We sell drinkware to shops and to firms that give it away with their name on it, and we have no insulated water bottle of our own.
We want one that a commuter can fill with coffee or iced water, drink from directly and carry all day.

1. Volume: 100,000 a year.
2. It holds at least 540 ml under the closed cap: half a litre of drink and some ice.
3. Drinks go in at 0 to 100 °C. Filled at 95 °C in a room at 20 °C, the drink is still at 50 °C or more after six hours.
4. It stands in a car cup holder of 75 mm bore and on a shelf with 280 mm of headroom. Empty, it weighs no more than 430 g.
5. The mouth is at least 33 mm clear, for ice and a brush. People drink from the rim, so no cut edge or seam may touch the lips.
6. Closed, it stays tight upside down with 50 kPa inside, from hot or fizzy drinks. On opening, that pressure escapes before the cap comes free.
7. An ordinary hand closes it tight, with no more than 30 N of push or 1.5 N·m of twist. A strong hand twisting at 4 N·m does no harm.
8. It can be carried by the fingers or hung on a hook, through an opening at least 50 mm wide and 25 mm high. That carrier takes 60 N straight up, or snagged sideways at any point, without a lasting bend and without coming off.
9. It is washed by hand in a sink. No hollow may fill with water.
10. Our works makes household metalware. It has ordinary presses but no dedicated bottle-necking machine, so any shape must come from plain tools.

## Design

**What six hours of heat demands**

Filled with 0.6 litre, the bottle stores about 2,500 J/K. To fall from 95 to no less than 50 °C in six hours, it may lose about 0.1 W/K.

Foam is the simple answer. At the limits of the cup holder and the shelf, a 540 ml liner leaves some 7 mm for it. Foam of 0.025 W/mK over 0.043 m² passes 0.15 W/K, and with the neck and cap added the drink ends near 30 °C. So the space between two walls is evacuated. Radiation then passes roughly 0.03 W/K, the neck 0.04 and the cap 0.01, which ends between 55 and 60 °C.

The neck is now the largest leak, and it settles the metal. A neck of 40 mm bore, 0.4 mm thick and 20 mm long passes 15 × 51 mm² / 20 mm = 0.04 W/K in stainless steel. In aluminium it would pass over ten times that. Both walls are stainless 304.

**One gauge, 0.4 mm**

The six sheet pieces have about 0.114 m² of metal, or 360 g at 0.4 mm. Sheet of 0.5 mm would add nearly 90 g and break the 430 g limit.

The shell bears 1 bar from outside. A tube of 36.3 mm radius and about 164 mm length buckles near 0.92 E (t/R)^2.5 / (L/R) = 0.5 MPa, five times the load. The liner bears 1.5 bar, the drink's pressure plus the vacuum, at 0.15 × 32.6 / 0.4 = 12 MPa. Both bottoms are dished outward against their pressure.

The shell is 73 mm across and the liner 66 mm. The gap is 3.1 mm along the body and 2.1 mm at the shoulder, its narrowest. The liner holds about 600 ml below the plug.

**Two necks from plain dies**

Drawing the shell from a flat blank would take a blank of some 245 mm for a 73 mm cup, and at least four draws. Welded tube starts at the right diameter. Dies that each reduce it by 8% neck the shell in five steps and the liner in six, on ordinary presses. Large radii and a single gauge help this forming.

The bottoms, base cup and cap cover are shallow, so they are blanked and drawn.

**A rim with no edge on it**

The shell's rim is curled inward to a bore of 43.2 mm, and the liner's mouth nests in it. Once welded there, the liner's lip is rolled outward and 6 mm down over the shell's neck. The cut edge lies 6 mm below the rim, and only the tube's polished lengthwise seam crosses it. The lip stretches by 48.1 / 42.8, or 12%, which annealed 304 allows. Six steps of necking leave the mouth hard, so it is annealed before the liner goes into the shell. The neck is stepped in by one sheet thickness, so the lip lies flush.

**Closing against 70 N**

At 50 kPa, a seal of 42 mm is pushed out with 70 N. A friction stopper that resists this takes far more than 30 N to push in. A thread holds it with little effort. Outside the neck it would lie under the drinker's lips, so it goes inside.

The single thread has a 4 mm pitch and is rounded, for rolling and for washing. The plug's crests are 39 mm across and the liner's 37 mm, so they overlap by 1.0 mm a side and leave the mouth 37 mm clear. The lead angle is atan(4 / 119) = 1.9°, well under friction, so the cap doesn't work loose. Radial play of 0.5 mm allows for the plug's swelling in hot drink.

A silicone ring under the plug's flange meets a conical seat inside the mouth. The seat bites 0.5 mm into a 2.8 mm section, about 18%. The flange then lands on the lip and ends the squeeze. On opening, the ring leaves its seat within half a turn, while the thread lets go only after 1.6 turns. Pressure escapes in between.

**A cap of plastic under steel**

The plug is polypropylene: it stands boiling water, moulds its own thread and conducts little. It is hollow to slow the heat, and a welded lid keeps wash water out. Two mould splits form the thread, groove and handle sockets. The holes for the handle's two pins are drilled from below, where the splits can't form them.

A drawn steel cover is pressed over the head with 0.04 mm of grip a side. Two 6 mm bushes on the plug snap into its holes and key it against twisting.

**A handle that folds**

A fixed loop with 25 mm of room over this cap would reach 253 + 25 + 3.8 = 282 mm, over the shelf's limit. So a wire bow swings on the cap and falls on the shoulder by its own weight. Upright, it leaves 33 mm at the middle and 28 mm over a width of 50 mm.

The wire is 3.8 mm hard-drawn stainless 301, with a section modulus of 5.39 mm³. Pulled up with 60 N, the crown sees 30 N × 23.75 mm / 5.39 = 132 MPa. Pulled sideways at the bow, it sees about 60 N × 49 mm / 5.39 = 550 MPa. This wire bears over 1,000 MPa.

Its ends spring 4.9 mm into blind sockets. Spreading it that far is estimated to take 105 N and 960 MPa, hence spring wire. That leaves under a tenth in hand, so the first handles must be checked for a lasting spread.

Held by its spring alone, an end would come out at about 50 N when the wire is snagged at an elbow. So a 1.5 mm steel pin, pressed up from under the flange, crosses a groove round each end and leaves it free to swing. If one pin takes the whole 60 N, it is sheared at 60 / 1.77 = 34 MPa. Over some 4 mm of its length it presses on the plastic with 60 / (1.5 × 4) = 10 MPa, under a third of what makes cold polypropylene yield. The groove leaves 2.2 mm of wire, which sees some 300 MPa when the bow is pulled sideways.

The pin's hole ends in solid plastic, so no water gets through it into the plug. The groove itself can hold about 0.015 ml, which dries out through the play round the wire.

**Pumping and hiding the seal**

A pinched-off pumping tube has to be closed bottle by bottle. Glass rods, one to a bottle, close a whole furnace load at once. The outer bottom has a 2 mm hole in a dimple, and the rod bridges the dimple 0.5 mm clear of the hole. At about 600 °C it melts over the hole.

A base cup covers the glass and gives the standing ring. Its 1.5 mm vent lets air out as it is pressed on, and a sticker closes the vent afterwards.

Bought parts are the 2 × 9 mm glass rod, an 8 × 2 mm getter that takes up later gas, the 30 mm polyester sticker and the handle's two 1.5 × 16 mm pins.

**Order of assembly**

The liner's mouth is annealed, then the liner is welded into its bottom and pushed into the shell from below. The necks are welded, and the lip is rolled and welded along its edge. The getter is spot welded to the outer bottom, the shell's foot is closed on that, and the edge is welded. The furnace pumps and seals the bottle.

Polishing and powder coating follow, then the base cup with its epoxy, and the sticker once that has cured. On the cap, the lid is welded in, the cover pressed on, the handle sprung in and pinned, and the gasket stretched into place. Then the cap is screwed on.

**Check against the brief**

- *Capacity:* met, about 600 ml.
- *Heat:* to be tested. The estimate is 55 to 60 °C, without foil in the vacuum or foam in the cap.
- *Cup holder and shelf:* met, 73.1 mm with paint and 253 mm with the handle down. The folded handle's corners reach 42 mm from the axis, but some 200 mm up, above the holder.
- *Mass:* met at the nominal gauge. Sheet, wire, mouldings and paint add up to about 400 g, over our budget of 375 g but under the limit of 430 g. Sheet 8% too thick would use up the rest, so its gauge must be held to less.
- *Mouth:* met, 37 mm clear.
- *Rim:* missed to the letter. A drinker's lower lip can reach the cut edge, welded flush 6 mm down, and the tube's polished lengthwise seam, which crosses the rim. Only a seamless liner, with its lip turned down beyond a drinker's reach on a longer neck, would cure both, at more cost, height and weight. Do you want that, or will you accept both joints polished smooth?
- *Tightness:* to be tested. A ring 0.2 mm undersize both ways is squeezed only about 8%.
- *Venting:* met, within half a turn of 1.6.
- *Closing:* to be tested. I estimate 1.3 N·m dry and 0.8 wet; an oversize ring needs more.
- *Twist of 4 N·m:* to be tested. If the press fit gave nothing, the bushes would see 84 N / 2.4 mm² = 35 MPa, about where polypropylene yields. That fit slackens with heat, so larger bushes or a stronger key must be worked out first.
- *Carrying opening:* met, 28 mm high over 50 mm.
- *Carrying 60 N:* upright, the wire meets it; the sockets are to be tested. Sideways at the bow is to be tested too. At an elbow, the pins hold the ends by the sums above, at the cost of an extra assembly step; this is to be tested at 60 N as well, also with the cap hot, when the plastic yields sooner.
- *Washing:* missed to the letter. The base and the plug's hollow are closed, but the groove at each end of the handle can fill with its 0.015 ml. Will you accept that, or must the sockets be sealed? Water may creep past the bushes into the thin gap under the cover; to be tested, and the holes sealed if it does.
- *Plain tools:* to be tested. The necking dies and the thickening of the necks are unproven.
- *100,000 a year:* not shown. The times for pressing and welding and the size of a furnace load have yet to be worked out.

Three more weak spots remain. The liner hangs from the mouth alone, so a hard fall when full can bend it askew; drop tests must show whether it needs a stay at its foot. The cover's snap over the bushes may strain its rim for good, so it must be tried on the first caps. The handle's pins are held by their press fit alone, and polypropylene slackens with heat. A loose pin could fall into the drink and be swallowed, so their grip is to be tested after repeated hot fills. If it slackens, the holes must be closed beneath them.

The model that follows doesn't have the larger bushes or stronger key, nor the seamless liner and its longer neck, which would all still have to be worked out. It can't be released until the cover is keyed more strongly, the tests named above are passed and the rim and the handle's grooves are either changed or accepted by you.

design.py (build123d, millimetres) builds the pieces and their assembly, and ends with product, the parts list, where each made piece names the folder of its shop programs. Its other words: bodies: what moves as one, the first standing still; joins: how the copies of a body hold; joints: a tree, each at 0 in the pose drawn; holds_by: the pair that keeps a setting, or hand, or load; stops: copies that meet at the end of a range; order: each copy with the way it comes from, and how far; show: about six seconds of the product at work; set: formed after fitting; comes_out: pulls right out; carries: the load of its use; yearly: how many are made in a year; spec: the ratings, loads, sizes and flows of such a product; lead: screwed in along its way.

FILE: design.py
"""Vacuum-insulated steel bottle, 600 ml, with a screw cap and a swing handle."""

import math

from build123d import *


SHEET = 0.4  # one gauge of stainless tube and strip
GRIP = 0.04  # radial interference of the base cup and of the cap cover

# Body
BODY_R, NECK_R, MOUTH_Z = 36.5, 24.25, 225
TAPER_Z, SHOULDER_R, SHOULDER_Z = 155, 35.6, 190.5
SLOPE = 30  # of the shoulder, from the axis
SLANT = math.tan(math.radians(SLOPE))
NECK_Z = SHOULDER_Z + (SHOULDER_R - NECK_R) / SLANT
BAND_H, LIP_EDGE = 6, 1.25  # the liner's lip, turned down over the neck
STEP_H = 0.6  # of the joggles under the lip, at the foot and in the liner bottom
BASE_R, BASE_H = 36.25, 25.5
HEEL_R, HEEL_Z = 31, 10
RECESS_R, RECESS_H = 23, 1  # inside the standing ring
VENT_D = 1.5  # lets the air out as the base cup is pressed on
STICKER_D, STICKER_H = 30, 0.2  # then shuts the vent, and keeps wash water off the vacuum seal
FOOT_R, FOOT_Z = BASE_R - SHEET + GRIP, 16.5  # the shell's stepped foot seats the base cup
TUCK, TUCK_EDGE = 3.5, 2  # the foot's edge is turned in under the outer bottom, at SLOPE, and leads the base cup on

# Liner and vacuum space
LINER_R, LINER_SHOULDER_Z, LINER_NECK_Z = 33, 189, 205
FLOOR_Z, FLOOR_R, FLOOR_RISE = 15, 13, 7  # dished against the drink's pressure
LINER_FOOT_Z, BELL_H, FLARE, FLARE_H = 32, 2, 0.25, 1  # the liner stands on a shoulder in its bottom's bell, whose rim is flared
BELL_Z = LINER_FOOT_Z - SHEET / 3  # that shoulder's outer corner
MOUTH_R, MOUTH_H, NEST_H = 21.2, 2.5, 2.2  # the liner's mouth nests in the shell's curled rim, which backs the lip
BORE_R = 20
SEAT_H = MOUTH_H + (MOUTH_R - BORE_R) / SLANT  # where the gasket's conical seat ends
DISH_Z, DISH_R, DISH_RISE = 5, 17, 6.5  # the outer bottom, dished against the air's pressure
DISH_WALL_R, DISH_WALL_Z = FOOT_R - SHEET, FOOT_Z + SHEET * math.tan(math.radians(SLOPE / 2))
DIMPLE_R, DIMPLE_MOUTH_R, DIMPLE_H, PORT_D = 3.5, 7.5, 2, 2
ROD_D, ROD_L = 2, 9  # until it melts, the seal is a rod that bridges the dimple on its ends, 0.5 clear of the open port
BEAD_D, BEAD_H = 6, 1.1  # the same glass, fused
GETTER_D, GETTER_H, GETTER_AT = 8, 2, 12.2

# Cap: heights count from the mouth
CAP_R, CAP_H, CAP_EDGE = 23.75, 28, 4.5
FLANGE_R, FLANGE_H, FLANGE_EDGE = 23.9, 2.5, 1
HEAD_R, HEAD_H = CAP_R - SHEET + GRIP, 22.5
WALL, DRAFT = 2, 1  # of the plug and its lid
LEAD_IN = 6.5  # the head's taper leads the cover on, and lets the air out through its holes until it is home
LID_PLAY, SPIGOT_H = 0.2, 1.5  # the lid stays clear of the cover, whose rim seats on the flange
LID_R, LID_H, LID_EDGE = CAP_R - SHEET - LID_PLAY, CAP_H - SHEET - LID_PLAY, CAP_EDGE - SHEET - LID_PLAY
SPIGOT_R = HEAD_R - 1.2
CORE_R, REACH = 18, 20
HOLLOW_R = CORE_R - WALL
GROOVE_H, COLLAR_H = 5.8, 1
GASKET_W, GASKET_H, GASKET_EDGE = 2.8, 5, 1  # it passes the mouth's bore freely, and bears on the conical seat
STRETCH = 0.4  # the gasket is drawn free: its bore lies so far inside its groove's floor

# Neck thread 40 x 4, right-handed and rounded
PITCH, THREAD_DEPTH, FLANK, CREST_EDGE, ROOT_EDGE = 4, 1.5, 30, 0.6, 0.8
PITCH_R, TOOTH_W = (BORE_R + CORE_R) / 2, 1.7  # 0.5 of radial play, for the plug swells when hot
PLUG_TURNS, LINER_TURNS, THREAD_Z = 2, 1.75, -17
RUN_OUT = 60  # degrees over which each end of a thread sinks into its wall
CREST_R = CORE_R + THREAD_DEPTH
RIDGE_Z = MOUTH_Z + THREAD_Z + TOOTH_W + 0.02  # the shut plug's thread bears up against the liner's

# Handle: spring wire, bent to size and spread by the depth of both sockets to fit it
WIRE_D, PIVOT_H = 3.8, 14
ELBOW_R, SPLAY, LEG, CORNER_R = 4.5, 4, 29.5, 10
CROWN_R, CROWN_ANGLE = 63, 25  # the arch behind the neck and half its angle
CORNER_ANGLE = 90 + SPLAY - CROWN_ANGLE
STUB, TIP_CHAMFER = 7, 0.3
SOCKET_D, SOCKET_DEPTH = WIRE_D + 0.3, 5.1  # each tip is 4.9 in, with 0.2 of end play
POST_W, SOCKET_FLOOR = 8.5, 1.2  # solid, so that no pocket holds wash water; the cover hides their sink
BUSH_D, BUSH_RAMP = 6, 1.5  # each socket ends in a bush that snaps into the cover, and so clocks and keys it
COVER_HOLE_D = BUSH_D + 0.2
WAIST_D, WAIST_W = 2.2, 2  # a groove round each end of the wire, turned before bending
PIN_D, PIN_L, PIN_HOLE_D = 1.5, 16, 1.45  # a pin crosses each groove and locks the end, which still swings
PIN_X, PIN_Y, PIN_SINK = 21.25, WAIST_D / 2 + 0.2 + PIN_D / 2, 0.3  # under the flange, between the gasket and the lip's landing
HANG = 40  # from plumb, where the crown lies on the shoulder

# One face of each sheet piece, as rows of radius, height and corner radius
SHELL = [
    (FOOT_R - TUCK * SLANT, FOOT_Z - TUCK, 0),
    (FOOT_R, FOOT_Z, TUCK_EDGE + SHEET),
    (FOOT_R, BASE_H, 0.3),
    (BODY_R, BASE_H + STEP_H, 1.5),
    (BODY_R, TAPER_Z, 800),
    (SHOULDER_R, SHOULDER_Z, 45),
    (NECK_R, NECK_Z, 28),
    (NECK_R, MOUTH_Z - BAND_H - STEP_H, 0.6),
    (NECK_R - SHEET, MOUTH_Z - BAND_H, 0.2),
    (NECK_R - SHEET, MOUTH_Z - SHEET, LIP_EDGE - SHEET),
    (MOUTH_R + SHEET, MOUTH_Z - SHEET, LIP_EDGE - SHEET),
    (MOUTH_R + SHEET, MOUTH_Z - NEST_H, 0),
]
LINER = [  # its wetted face
    (NECK_R, MOUTH_Z - BAND_H, 0),
    (NECK_R, MOUTH_Z, LIP_EDGE),
    (MOUTH_R, MOUTH_Z, LIP_EDGE),
    (MOUTH_R, MOUTH_Z - MOUTH_H, 0.8),
    (BORE_R, MOUTH_Z - SEAT_H, LIP_EDGE),
    (BORE_R, LINER_NECK_Z, 5),
    (LINER_R - SHEET, LINER_SHOULDER_Z, 20),
    (LINER_R - SHEET, LINER_FOOT_Z, 0),
]
LINER_BOTTOM = [
    (0, FLOOR_Z, 0),
    (FLOOR_R, FLOOR_Z, 35),
    (LINER_R, FLOOR_Z + FLOOR_RISE, 8),
    (LINER_R, BELL_Z - STEP_H, 0.2),
    (LINER_R + SHEET, BELL_Z, 0.8),
    (LINER_R + SHEET, LINER_FOOT_Z + BELL_H, 3),
    (LINER_R + SHEET + FLARE, LINER_FOOT_Z + BELL_H + FLARE_H, 3),
    (LINER_R + SHEET + FLARE, LINER_FOOT_Z + BELL_H + 2 * FLARE_H, 0),
]
OUTER_BOTTOM = [
    (0, DISH_Z + DIMPLE_H, 0),
    (DIMPLE_R, DISH_Z + DIMPLE_H, 2),
    (DIMPLE_MOUTH_R, DISH_Z, 2),
    (DISH_R, DISH_Z, 4),
    (DISH_WALL_R - (DISH_WALL_Z - DISH_Z - DISH_RISE) * SLANT, DISH_Z + DISH_RISE, 4),
    (DISH_WALL_R, DISH_WALL_Z, TUCK_EDGE),
    (DISH_WALL_R, BASE_H - 1, 0),
]
BASE_CUP = [
    (0, RECESS_H, 0),
    (RECESS_R - 3 * RECESS_H, RECESS_H, 3),
    (RECESS_R, 0, 3),
    (HEEL_R, 0, 6),
    (BASE_R, HEEL_Z, 25),
    (BASE_R, BASE_H, 0),
]
COVER = [(CAP_R, FLANGE_H, 0), (CAP_R, CAP_H, CAP_EDGE), (0, CAP_H, 0)]

# Half sections of the mouldings: up the outside, and down the hollow
LEAN = math.tan(math.radians(DRAFT))
PLUG = [
    (0, -REACH, 0),
    (CORE_R, -REACH, 1),
    (CORE_R, -GROOVE_H - COLLAR_H, 0.5),
    (CREST_R, -GROOVE_H - COLLAR_H, 0),
    (CREST_R, -GROOVE_H, 0),
    (CORE_R, -GROOVE_H, 0.6),
    (CORE_R, 0, 0.6),
    (FLANGE_R, 0, FLANGE_EDGE),
    (FLANGE_R, FLANGE_H, 0),
    (HEAD_R, FLANGE_H, 0),
    (HEAD_R, HEAD_H - LEAD_IN, 0),
    (LID_R, HEAD_H, 0),
    (SPIGOT_R, HEAD_H, 0),
    (SPIGOT_R, HEAD_H - SPIGOT_H, 0),
    (HEAD_R - WALL, HEAD_H - SPIGOT_H, 0),
    (HEAD_R - WALL - LEAN * (HEAD_H - WALL), WALL, 1),
    (HOLLOW_R, WALL, 1),
    (HOLLOW_R - LEAN * REACH, WALL - REACH, 1),
    (0, WALL - REACH, 0),
]
LID = [
    (0, LID_H - WALL, 0),
    (LID_R - WALL - LEAN * (LID_H - HEAD_H), LID_H - WALL, LID_EDGE - WALL),
    (LID_R - WALL, HEAD_H - SPIGOT_H, 0),
    (SPIGOT_R, HEAD_H - SPIGOT_H, 0),
    (SPIGOT_R, HEAD_H, 0),
    (LID_R, HEAD_H, 0),
    (LID_R, LID_H, LID_EDGE),
    (0, LID_H, 0),
]
BUSH = [  # its face is flush with the cover, and its top is a ramp for the cover's rim
    (0, PIVOT_H - BUSH_D, 0),
    (CAP_R, PIVOT_H - BUSH_D, 0),
    (CAP_R, PIVOT_H + BUSH_D / 2 - BUSH_RAMP, 0),
    (CAP_R - SHEET, PIVOT_H + BUSH_D / 2, 0),
    (0, PIVOT_H + BUSH_D / 2, 0),
]


def skin(rows):
    """The line through the rows, with its corners rounded."""
    return FilletPolyline([row[:2] for row in rows], radius=[row[2] for row in rows[1:-1]])


def pressing(rows):
    """A round wall of sheet, which lies to the left of its skin."""
    with BuildPart() as wall:
        with BuildSketch(Plane.XZ):
            with BuildLine():
                skin(rows)
                offset(amount=SHEET, side=Side.LEFT)
            make_face()
        revolve(axis=Axis.Z)
    return wall.part


def moulding(rows):
    """A round solid with that half section."""
    with BuildPart() as solid:
        with BuildSketch(Plane.XZ):
            with BuildLine():
                skin(rows)
                Line(rows[-1][:2], rows[0][:2])
            make_face()
        revolve(axis=Axis.Z)
    return solid.part


def thread(wall_r, way, z, turns, thinner=0):
    """A ridge with round crest and roots that starts on +Y at height z, and runs out at both ends.

    It stands outward (way 1) or inward (-1) on the wall; thinner gives the hollow back of a rolled ridge.
    """
    flank = math.radians(FLANK)
    half = lambda r: TOOTH_W / 2 - thinner / math.cos(flank) - way * (r - PITCH_R) * math.tan(flank)
    crest_r, root_r, back_r = (wall_r + way * (rise - thinner) for rise in (THREAD_DEPTH, -0.03, -0.3))
    foot = PITCH / 2 - 0.05
    side = [(back_r, foot, 0), (root_r, foot, 0), (root_r, half(root_r), ROOT_EDGE + thinner), (crest_r, half(crest_r), CREST_EDGE - thinner)]
    rows = side + [(r, -h, edge) for r, h, edge in reversed(side)]
    with BuildSketch(Plane.XZ) as section:
        with BuildLine():
            skin(rows)
            Line(rows[-1][:2], rows[0][:2])
        make_face()

    end = round(360 * turns)
    sunk = lambda angle: (THREAD_DEPTH + 0.1) * max(0, 1 - min(angle, end - angle) / RUN_OUT) ** 2
    places = [Location((0, 0, z + PITCH * angle / 360), (0, 0, 90 + angle)) * Pos(X=-way * sunk(angle)) for angle in range(0, end + 1, 15)]
    return Solid.make_loft([place * section.sketch.wire() for place in places])


def make_shell():
    return pressing(SHELL)


def make_liner():
    with BuildPart() as liner:
        add(thread(BORE_R, -1, RIDGE_Z, LINER_TURNS))
        Cylinder(BORE_R + SHEET / 2, 2 * MOUTH_Z, mode=Mode.INTERSECT)
        add(pressing(LINER))
        add(thread(BORE_R, -1, RIDGE_Z, LINER_TURNS, thinner=SHEET), mode=Mode.SUBTRACT)
    return liner.part


def make_liner_bottom():
    return pressing(LINER_BOTTOM)


def make_outer_bottom():
    with BuildPart() as dish:
        add(pressing(OUTER_BOTTOM))
        Hole(PORT_D / 2)
    return dish.part


def make_seal_bead():
    with BuildPart() as bead:
        Cylinder(BEAD_D / 2, BEAD_H, align=(Align.CENTER, Align.CENTER, Align.MAX))
        fillet(bead.edges().sort_by(Axis.Z)[0], BEAD_H * 0.8)
        Cylinder(PORT_D / 2, SHEET, align=(Align.CENTER, Align.CENTER, Align.MIN))
    return bead.part


def make_getter():
    with BuildPart() as getter:
        Cylinder(GETTER_D / 2, GETTER_H, align=(Align.CENTER, Align.CENTER, Align.MIN))
    return getter.part


def make_base_cup():
    with BuildPart() as cup:
        add(pressing(BASE_CUP))
        Hole(VENT_D / 2)
    return cup.part


def make_base_sticker():
    with BuildPart() as sticker:
        Cylinder(STICKER_D / 2, STICKER_H, align=(Align.CENTER, Align.CENTER, Align.MAX))
    return sticker.part


def make_cap_cover():
    with BuildPart() as cover:
        add(pressing(COVER))
        with BuildSketch(Plane.YZ), Locations((0, PIVOT_H)):
            Circle(COVER_HOLE_D / 2)
        extrude(amount=CAP_R + 1, both=True, mode=Mode.SUBTRACT)
    return cover.part


def make_plug():
    sides = [Plane((side * CAP_R, 0, 0), x_dir=(0, -side, 0), z_dir=(-side, 0, 0)) for side in (1, -1)]
    with BuildPart() as bushes:
        with BuildSketch(*sides), Locations((0, PIVOT_H)):
            Circle(BUSH_D / 2)
        extrude(amount=WALL)
        add(moulding(BUSH), mode=Mode.INTERSECT)

    with BuildPart() as plug:
        add(moulding(PLUG))
        add(thread(CORE_R, 1, THREAD_Z, PLUG_TURNS))
        add(bushes.part)

        # Two posts inside the head carry the handle's blind sockets
        with BuildSketch(Plane.XY.offset(WALL)), PolarLocations(CAP_R - SOCKET_DEPTH - SOCKET_FLOOR, 2):
            RectangleRounded(SOCKET_DEPTH, POST_W, 0.8, align=(Align.MIN, Align.CENTER))
        extrude(amount=PIVOT_H + SOCKET_D / 2, taper=DRAFT / 2)
        with BuildSketch(*sides), Locations((0, PIVOT_H)):
            Circle(SOCKET_D / 2)
        extrude(amount=SOCKET_DEPTH, mode=Mode.SUBTRACT)

        # The pins' holes are drilled from below, and end in the solid posts
        with BuildSketch(Plane.XY), Locations((PIN_X, PIN_Y), (-PIN_X, -PIN_Y)):
            Circle(PIN_HOLE_D / 2)
        extrude(amount=PIN_SINK + PIN_L, mode=Mode.SUBTRACT)
    return plug.part


def make_plug_lid():
    return moulding(LID)


def make_gasket():
    inner_r = CORE_R - STRETCH
    outer_r = inner_r + GASKET_W
    with BuildPart() as gasket:
        with BuildSketch(Plane.XZ):
            with BuildLine():
                corners = [(outer_r, -GASKET_H), (outer_r, 0), (inner_r, 0), (inner_r, -GASKET_H)]
                FilletPolyline(corners, radius=GASKET_EDGE, close=True)
            make_face()
        revolve(axis=Axis.Z)
    return gasket.part


def handle_path():
    """The wire's middle line, hanging from its crown."""
    with BuildLine() as path:
        for side in (-1, 1):
            crown = JernArc((0, 0), (side, 0), CROWN_R, -side * CROWN_ANGLE)
            corner = JernArc(crown @ 1, crown % 1, CORNER_R, -side * CORNER_ANGLE)
            leg = PolarLine(corner @ 1, LEG, direction=corner % 1)
            elbow = JernArc(leg @ 1, leg % 1, ELBOW_R, side * (SPLAY - 90))
            PolarLine(elbow @ 1, STUB, direction=elbow % 1)
    return path.wire()


def make_handle():
    path = handle_path()
    with BuildPart() as waist:
        Cylinder(WIRE_D, WAIST_W, rotation=(0, 90, 0))
        Cylinder(WAIST_D / 2, WAIST_W, rotation=(0, 90, 0), mode=Mode.SUBTRACT)
    with BuildPart() as handle:
        with BuildSketch(Plane(path @ 0, z_dir=path % 0)):
            Circle(WIRE_D / 2)
        sweep(path=path)
        chamfer([end.edge() for end in handle.faces().filter_by(GeomType.PLANE)], TIP_CHAMFER)
        for side in (1, -1):
            add(Location((side * PIN_X, (path @ 0).Y, 0)) * waist.part, mode=Mode.SUBTRACT)
    return handle.part


def make_handle_pin():
    with BuildPart() as pin:
        Cylinder(PIN_D / 2, PIN_L, align=(Align.CENTER, Align.CENTER, Align.MIN))
    return pin.part


if __name__ == "__main__":
    on_mouth = Location((0, 0, MOUTH_Z))
    on_pivot = on_mouth * Location((0, 0, PIVOT_H), (HANG - 90, 0, 0)) * Location((0, -(handle_path() @ 0).Y, 0))
    assembly = Compound(children=[
        Location() * make_shell(),  # Shell-1
        Location() * make_liner(),  # Liner-1
        Location() * make_liner_bottom(),  # Liner bottom-1
        Location() * make_outer_bottom(),  # Outer bottom-1
        Location((0, 0, DISH_Z + DIMPLE_H)) * make_seal_bead(),  # Seal bead-1
        Location((GETTER_AT, 0, DISH_Z + SHEET)) * make_getter(),  # Getter-1
        Location() * make_base_cup(),  # Base cup-1
        Location((0, 0, RECESS_H)) * make_base_sticker(),  # Base sticker-1
        on_mouth * make_plug(),  # Plug-1
        on_mouth * make_plug_lid(),  # Plug lid-1
        on_mouth * make_cap_cover(),  # Cap cover-1
        on_mouth * make_gasket(),  # Gasket-1
        on_pivot * make_handle(),  # Handle-1
        on_mouth * Location((PIN_X, PIN_Y, PIN_SINK)) * make_handle_pin(),  # Handle pin-1
        on_mouth * Location((-PIN_X, -PIN_Y, PIN_SINK)) * make_handle_pin(),  # Handle pin-2
    ])

STEEL = "stainless steel 304"
GREY = "#8b9094 paint"  # a matt powder coat
SWING, UNSCREW = 360 - 2 * HANG, 360 * (REACH + 2) / PITCH

product = {
    "name": "Insulated steel bottle, 600 ml",
    "yearly": 100000,
    "pieces": {
        "Shell": {"folder": "shell", "material": STEEL, "finish": GREY, "set": True},  # only the foot is closed after fitting, neck and rim are formed before it
        "Liner": {"folder": "liner", "material": STEEL, "finish": "stainless steel", "set": True},  # only the lip is rolled after fitting, neck, thread and mouth before it
        "Liner bottom": {"folder": "liner_bottom", "material": STEEL, "finish": "stainless steel"},
        "Outer bottom": {"folder": "outer_bottom", "material": STEEL, "finish": "stainless steel"},
        "Seal bead": {"bought": f"lead-free solder glass rod {ROD_D} x {ROD_L}", "material": "glass", "finish": "dark grey glass", "grams": 0.1},  # drawn as fused
        "Getter": {"bought": "zirconium getter in a stainless cup 8 x 2", "material": STEEL, "finish": "stainless steel", "grams": 0.5},  # the cup holds zirconium alloy
        "Base cup": {"folder": "base_cup", "material": STEEL, "finish": GREY},
        "Base sticker": {"bought": f"waterproof self-adhesive polyester disc {STICKER_D} x {STICKER_H}", "material": "PET", "finish": "#8b9094 plastic", "grams": 0.2},
        "Plug": {"folder": "plug", "material": "PP", "finish": "black plastic"},
        "Plug lid": {"folder": "plug_lid", "material": "PP", "finish": "black plastic"},
        "Cap cover": {"folder": "cap_cover", "material": STEEL, "finish": GREY},
        "Gasket": {"folder": "gasket", "material": "silicone", "finish": "light grey rubber"},
        "Handle": {"folder": "handle", "material": "stainless spring steel 301", "finish": "stainless steel"},  # sprung into its sockets
        "Handle pin": {"bought": f"stainless dowel pin {PIN_D} x {PIN_L}", "material": STEEL, "finish": "stainless steel", "grams": 0.2},
    },
    "bodies": {"bottle": ["Shell-1"], "cap": ["Plug-1", "Plug lid-1", "Cap cover-1", "Gasket-1", "Handle pin-1", "Handle pin-2"], "handle": ["Handle-1"]},
    "joins": [
        ["Liner bottom-1", "Liner-1", "weld"],  # laser, all round through the bell, at the liner's edge
        ["Liner-1", "Shell-1", "weld"],  # laser, through the nested necks before the lip is turned down, and again along the lip's edge
        ["Outer bottom-1", "Shell-1", "weld"],  # laser, along the foot's tucked edge, below the base cup's seat
        ["Getter-1", "Outer bottom-1", "weld"],  # spot weld
        ["Seal bead-1", "Outer bottom-1", "solder"],  # glass, fused at 600 C in the furnace that pumps out the space between the walls
        ["Base cup-1", "Shell-1", "press"],  # on the sized foot, up to its step
        ["Base cup-1", "Shell-1", "glue"],  # a bead of epoxy in the wedge under that seat
        ["Base sticker-1", "Base cup-1", "glue"],  # its own acrylic adhesive
        ["Plug lid-1", "Plug-1", "weld"],  # ultrasonic, all round; the spigot is drawn as welded, without the 0.3 that melts
        ["Cap cover-1", "Plug-1", "press"],  # down to the flange
        ["Cap cover-1", "Plug-1", "snap"],  # over the two bushes
        ["Handle pin-1", "Plug-1", "press"],  # up from under the flange, through the groove in the wire
        ["Handle pin-2", "Plug-1", "press"],
    ],
    "joints": [
        {"name": "unscrew", "type": "screw", "on": "bottle", "moves": "cap", "at": [0, 0, MOUTH_Z], "axis": [0, 0, 1], "pitch": PITCH, "range": [0, UNSCREW], "comes_out": True},
        {"name": "swing", "type": "hinge", "on": "cap", "moves": "handle", "at": [0, 0, MOUTH_Z + PIVOT_H], "axis": [1, 0, 0], "range": [0, SWING], "holds_by": "hand"},
    ],

    "stops": [
        {"joint": "unscrew", "at": 0, "between": ["Plug-1", "Liner-1"]},
        {"joint": "swing", "at": 0, "between": ["Handle-1", "Shell-1"]},
        {"joint": "swing", "at": SWING, "between": ["Handle-1", "Shell-1"]},
    ],
    "order": [
        {"put": ["Outer bottom-1"]},  # on the pad of the sizing die, which sets its depth in the foot
        {"put": ["Getter-1"], "from": [0, 0, 1], "travel": 15},
        {"group": "walls", "steps": [
            {"put": ["Shell-1"]},
            {"group": "flask", "steps": [{"put": ["Liner bottom-1"]}, {"put": ["Liner-1"], "from": [0, 0, 1], "travel": 30}]},
            {"put": ["@flask"], "from": [0, 0, -1], "travel": MOUTH_Z},  # on a mandrel, whose nose leads it into the rim and which sets its depth and aim
        ]},
        {"put": ["@walls"], "from": [0, 0, 1], "travel": 20},
        {"put": ["Seal bead-1"], "from": [0, 0, -1], "travel": 10},
        {"put": ["Base cup-1"], "from": [0, 0, -1], "travel": 30},
        {"put": ["Base sticker-1"], "from": [0, 0, -1], "travel": 10},  # once the epoxy has cured
        {"group": "cap", "steps": [
            {"put": ["Plug-1"]},
            {"put": ["Plug lid-1"], "from": [0, 0, 1], "travel": 10},
            {"put": ["Cap cover-1"], "from": [0, 0, 1], "travel": 30},  # then turned until both bushes click in
            {"put": ["Handle-1"], "from": [0, 1, 0], "travel": 35},  # spread on a fixture, and let go over the sockets
            {"put": ["Handle pin-1", "Handle pin-2"], "from": [0, 0, -1], "travel": 20},
            {"put": ["Gasket-1"], "from": [0, 0, -1], "travel": 25},  # stretched over the thread
        ]},
        {"put": ["@cap"], "from": [0, 0, 1], "travel": 30, "lead": PITCH, "at": [0, 0, MOUTH_Z]},
    ],
    "show": [
        {"move": {"swing": SWING / 2}, "seconds": 1},
        {"move": {"unscrew": UNSCREW}, "seconds": 2.2},
        {"move": {"unscrew": 0}, "seconds": 2},
        {"move": {"swing": 0}, "seconds": 0.8},
    ],
    "carries": [{"on": ["Liner bottom-1"], "newtons": 6}],
    "spec": {
        "size": [73, None, 253],
        "grams": 375,
        "loads": [
            {"on": "Handle-1", "newtons": 60, "way": [0, math.sin(math.radians(HANG)), -math.cos(math.radians(HANG))]},
            {"on": "Handle-1", "newtons": 60, "way": [1, 0, 0]},  # snagged from the side
            {"in": "Liner-1", "bar": 1.5},  # 0.5 bar of drink against the vacuum
            {"in": "Liner bottom-1", "bar": 1.5},
            {"joint": "unscrew", "newton_metres": 4},
        ],
        "flows": [{"of": "water", "bar": 0.5, "in": [0, 0, 150], "out": [0, 0, MOUTH_Z - SEAT_H], "open": {"unscrew": UNSCREW}, "shut": {"unscrew": 0}}],
    },
}
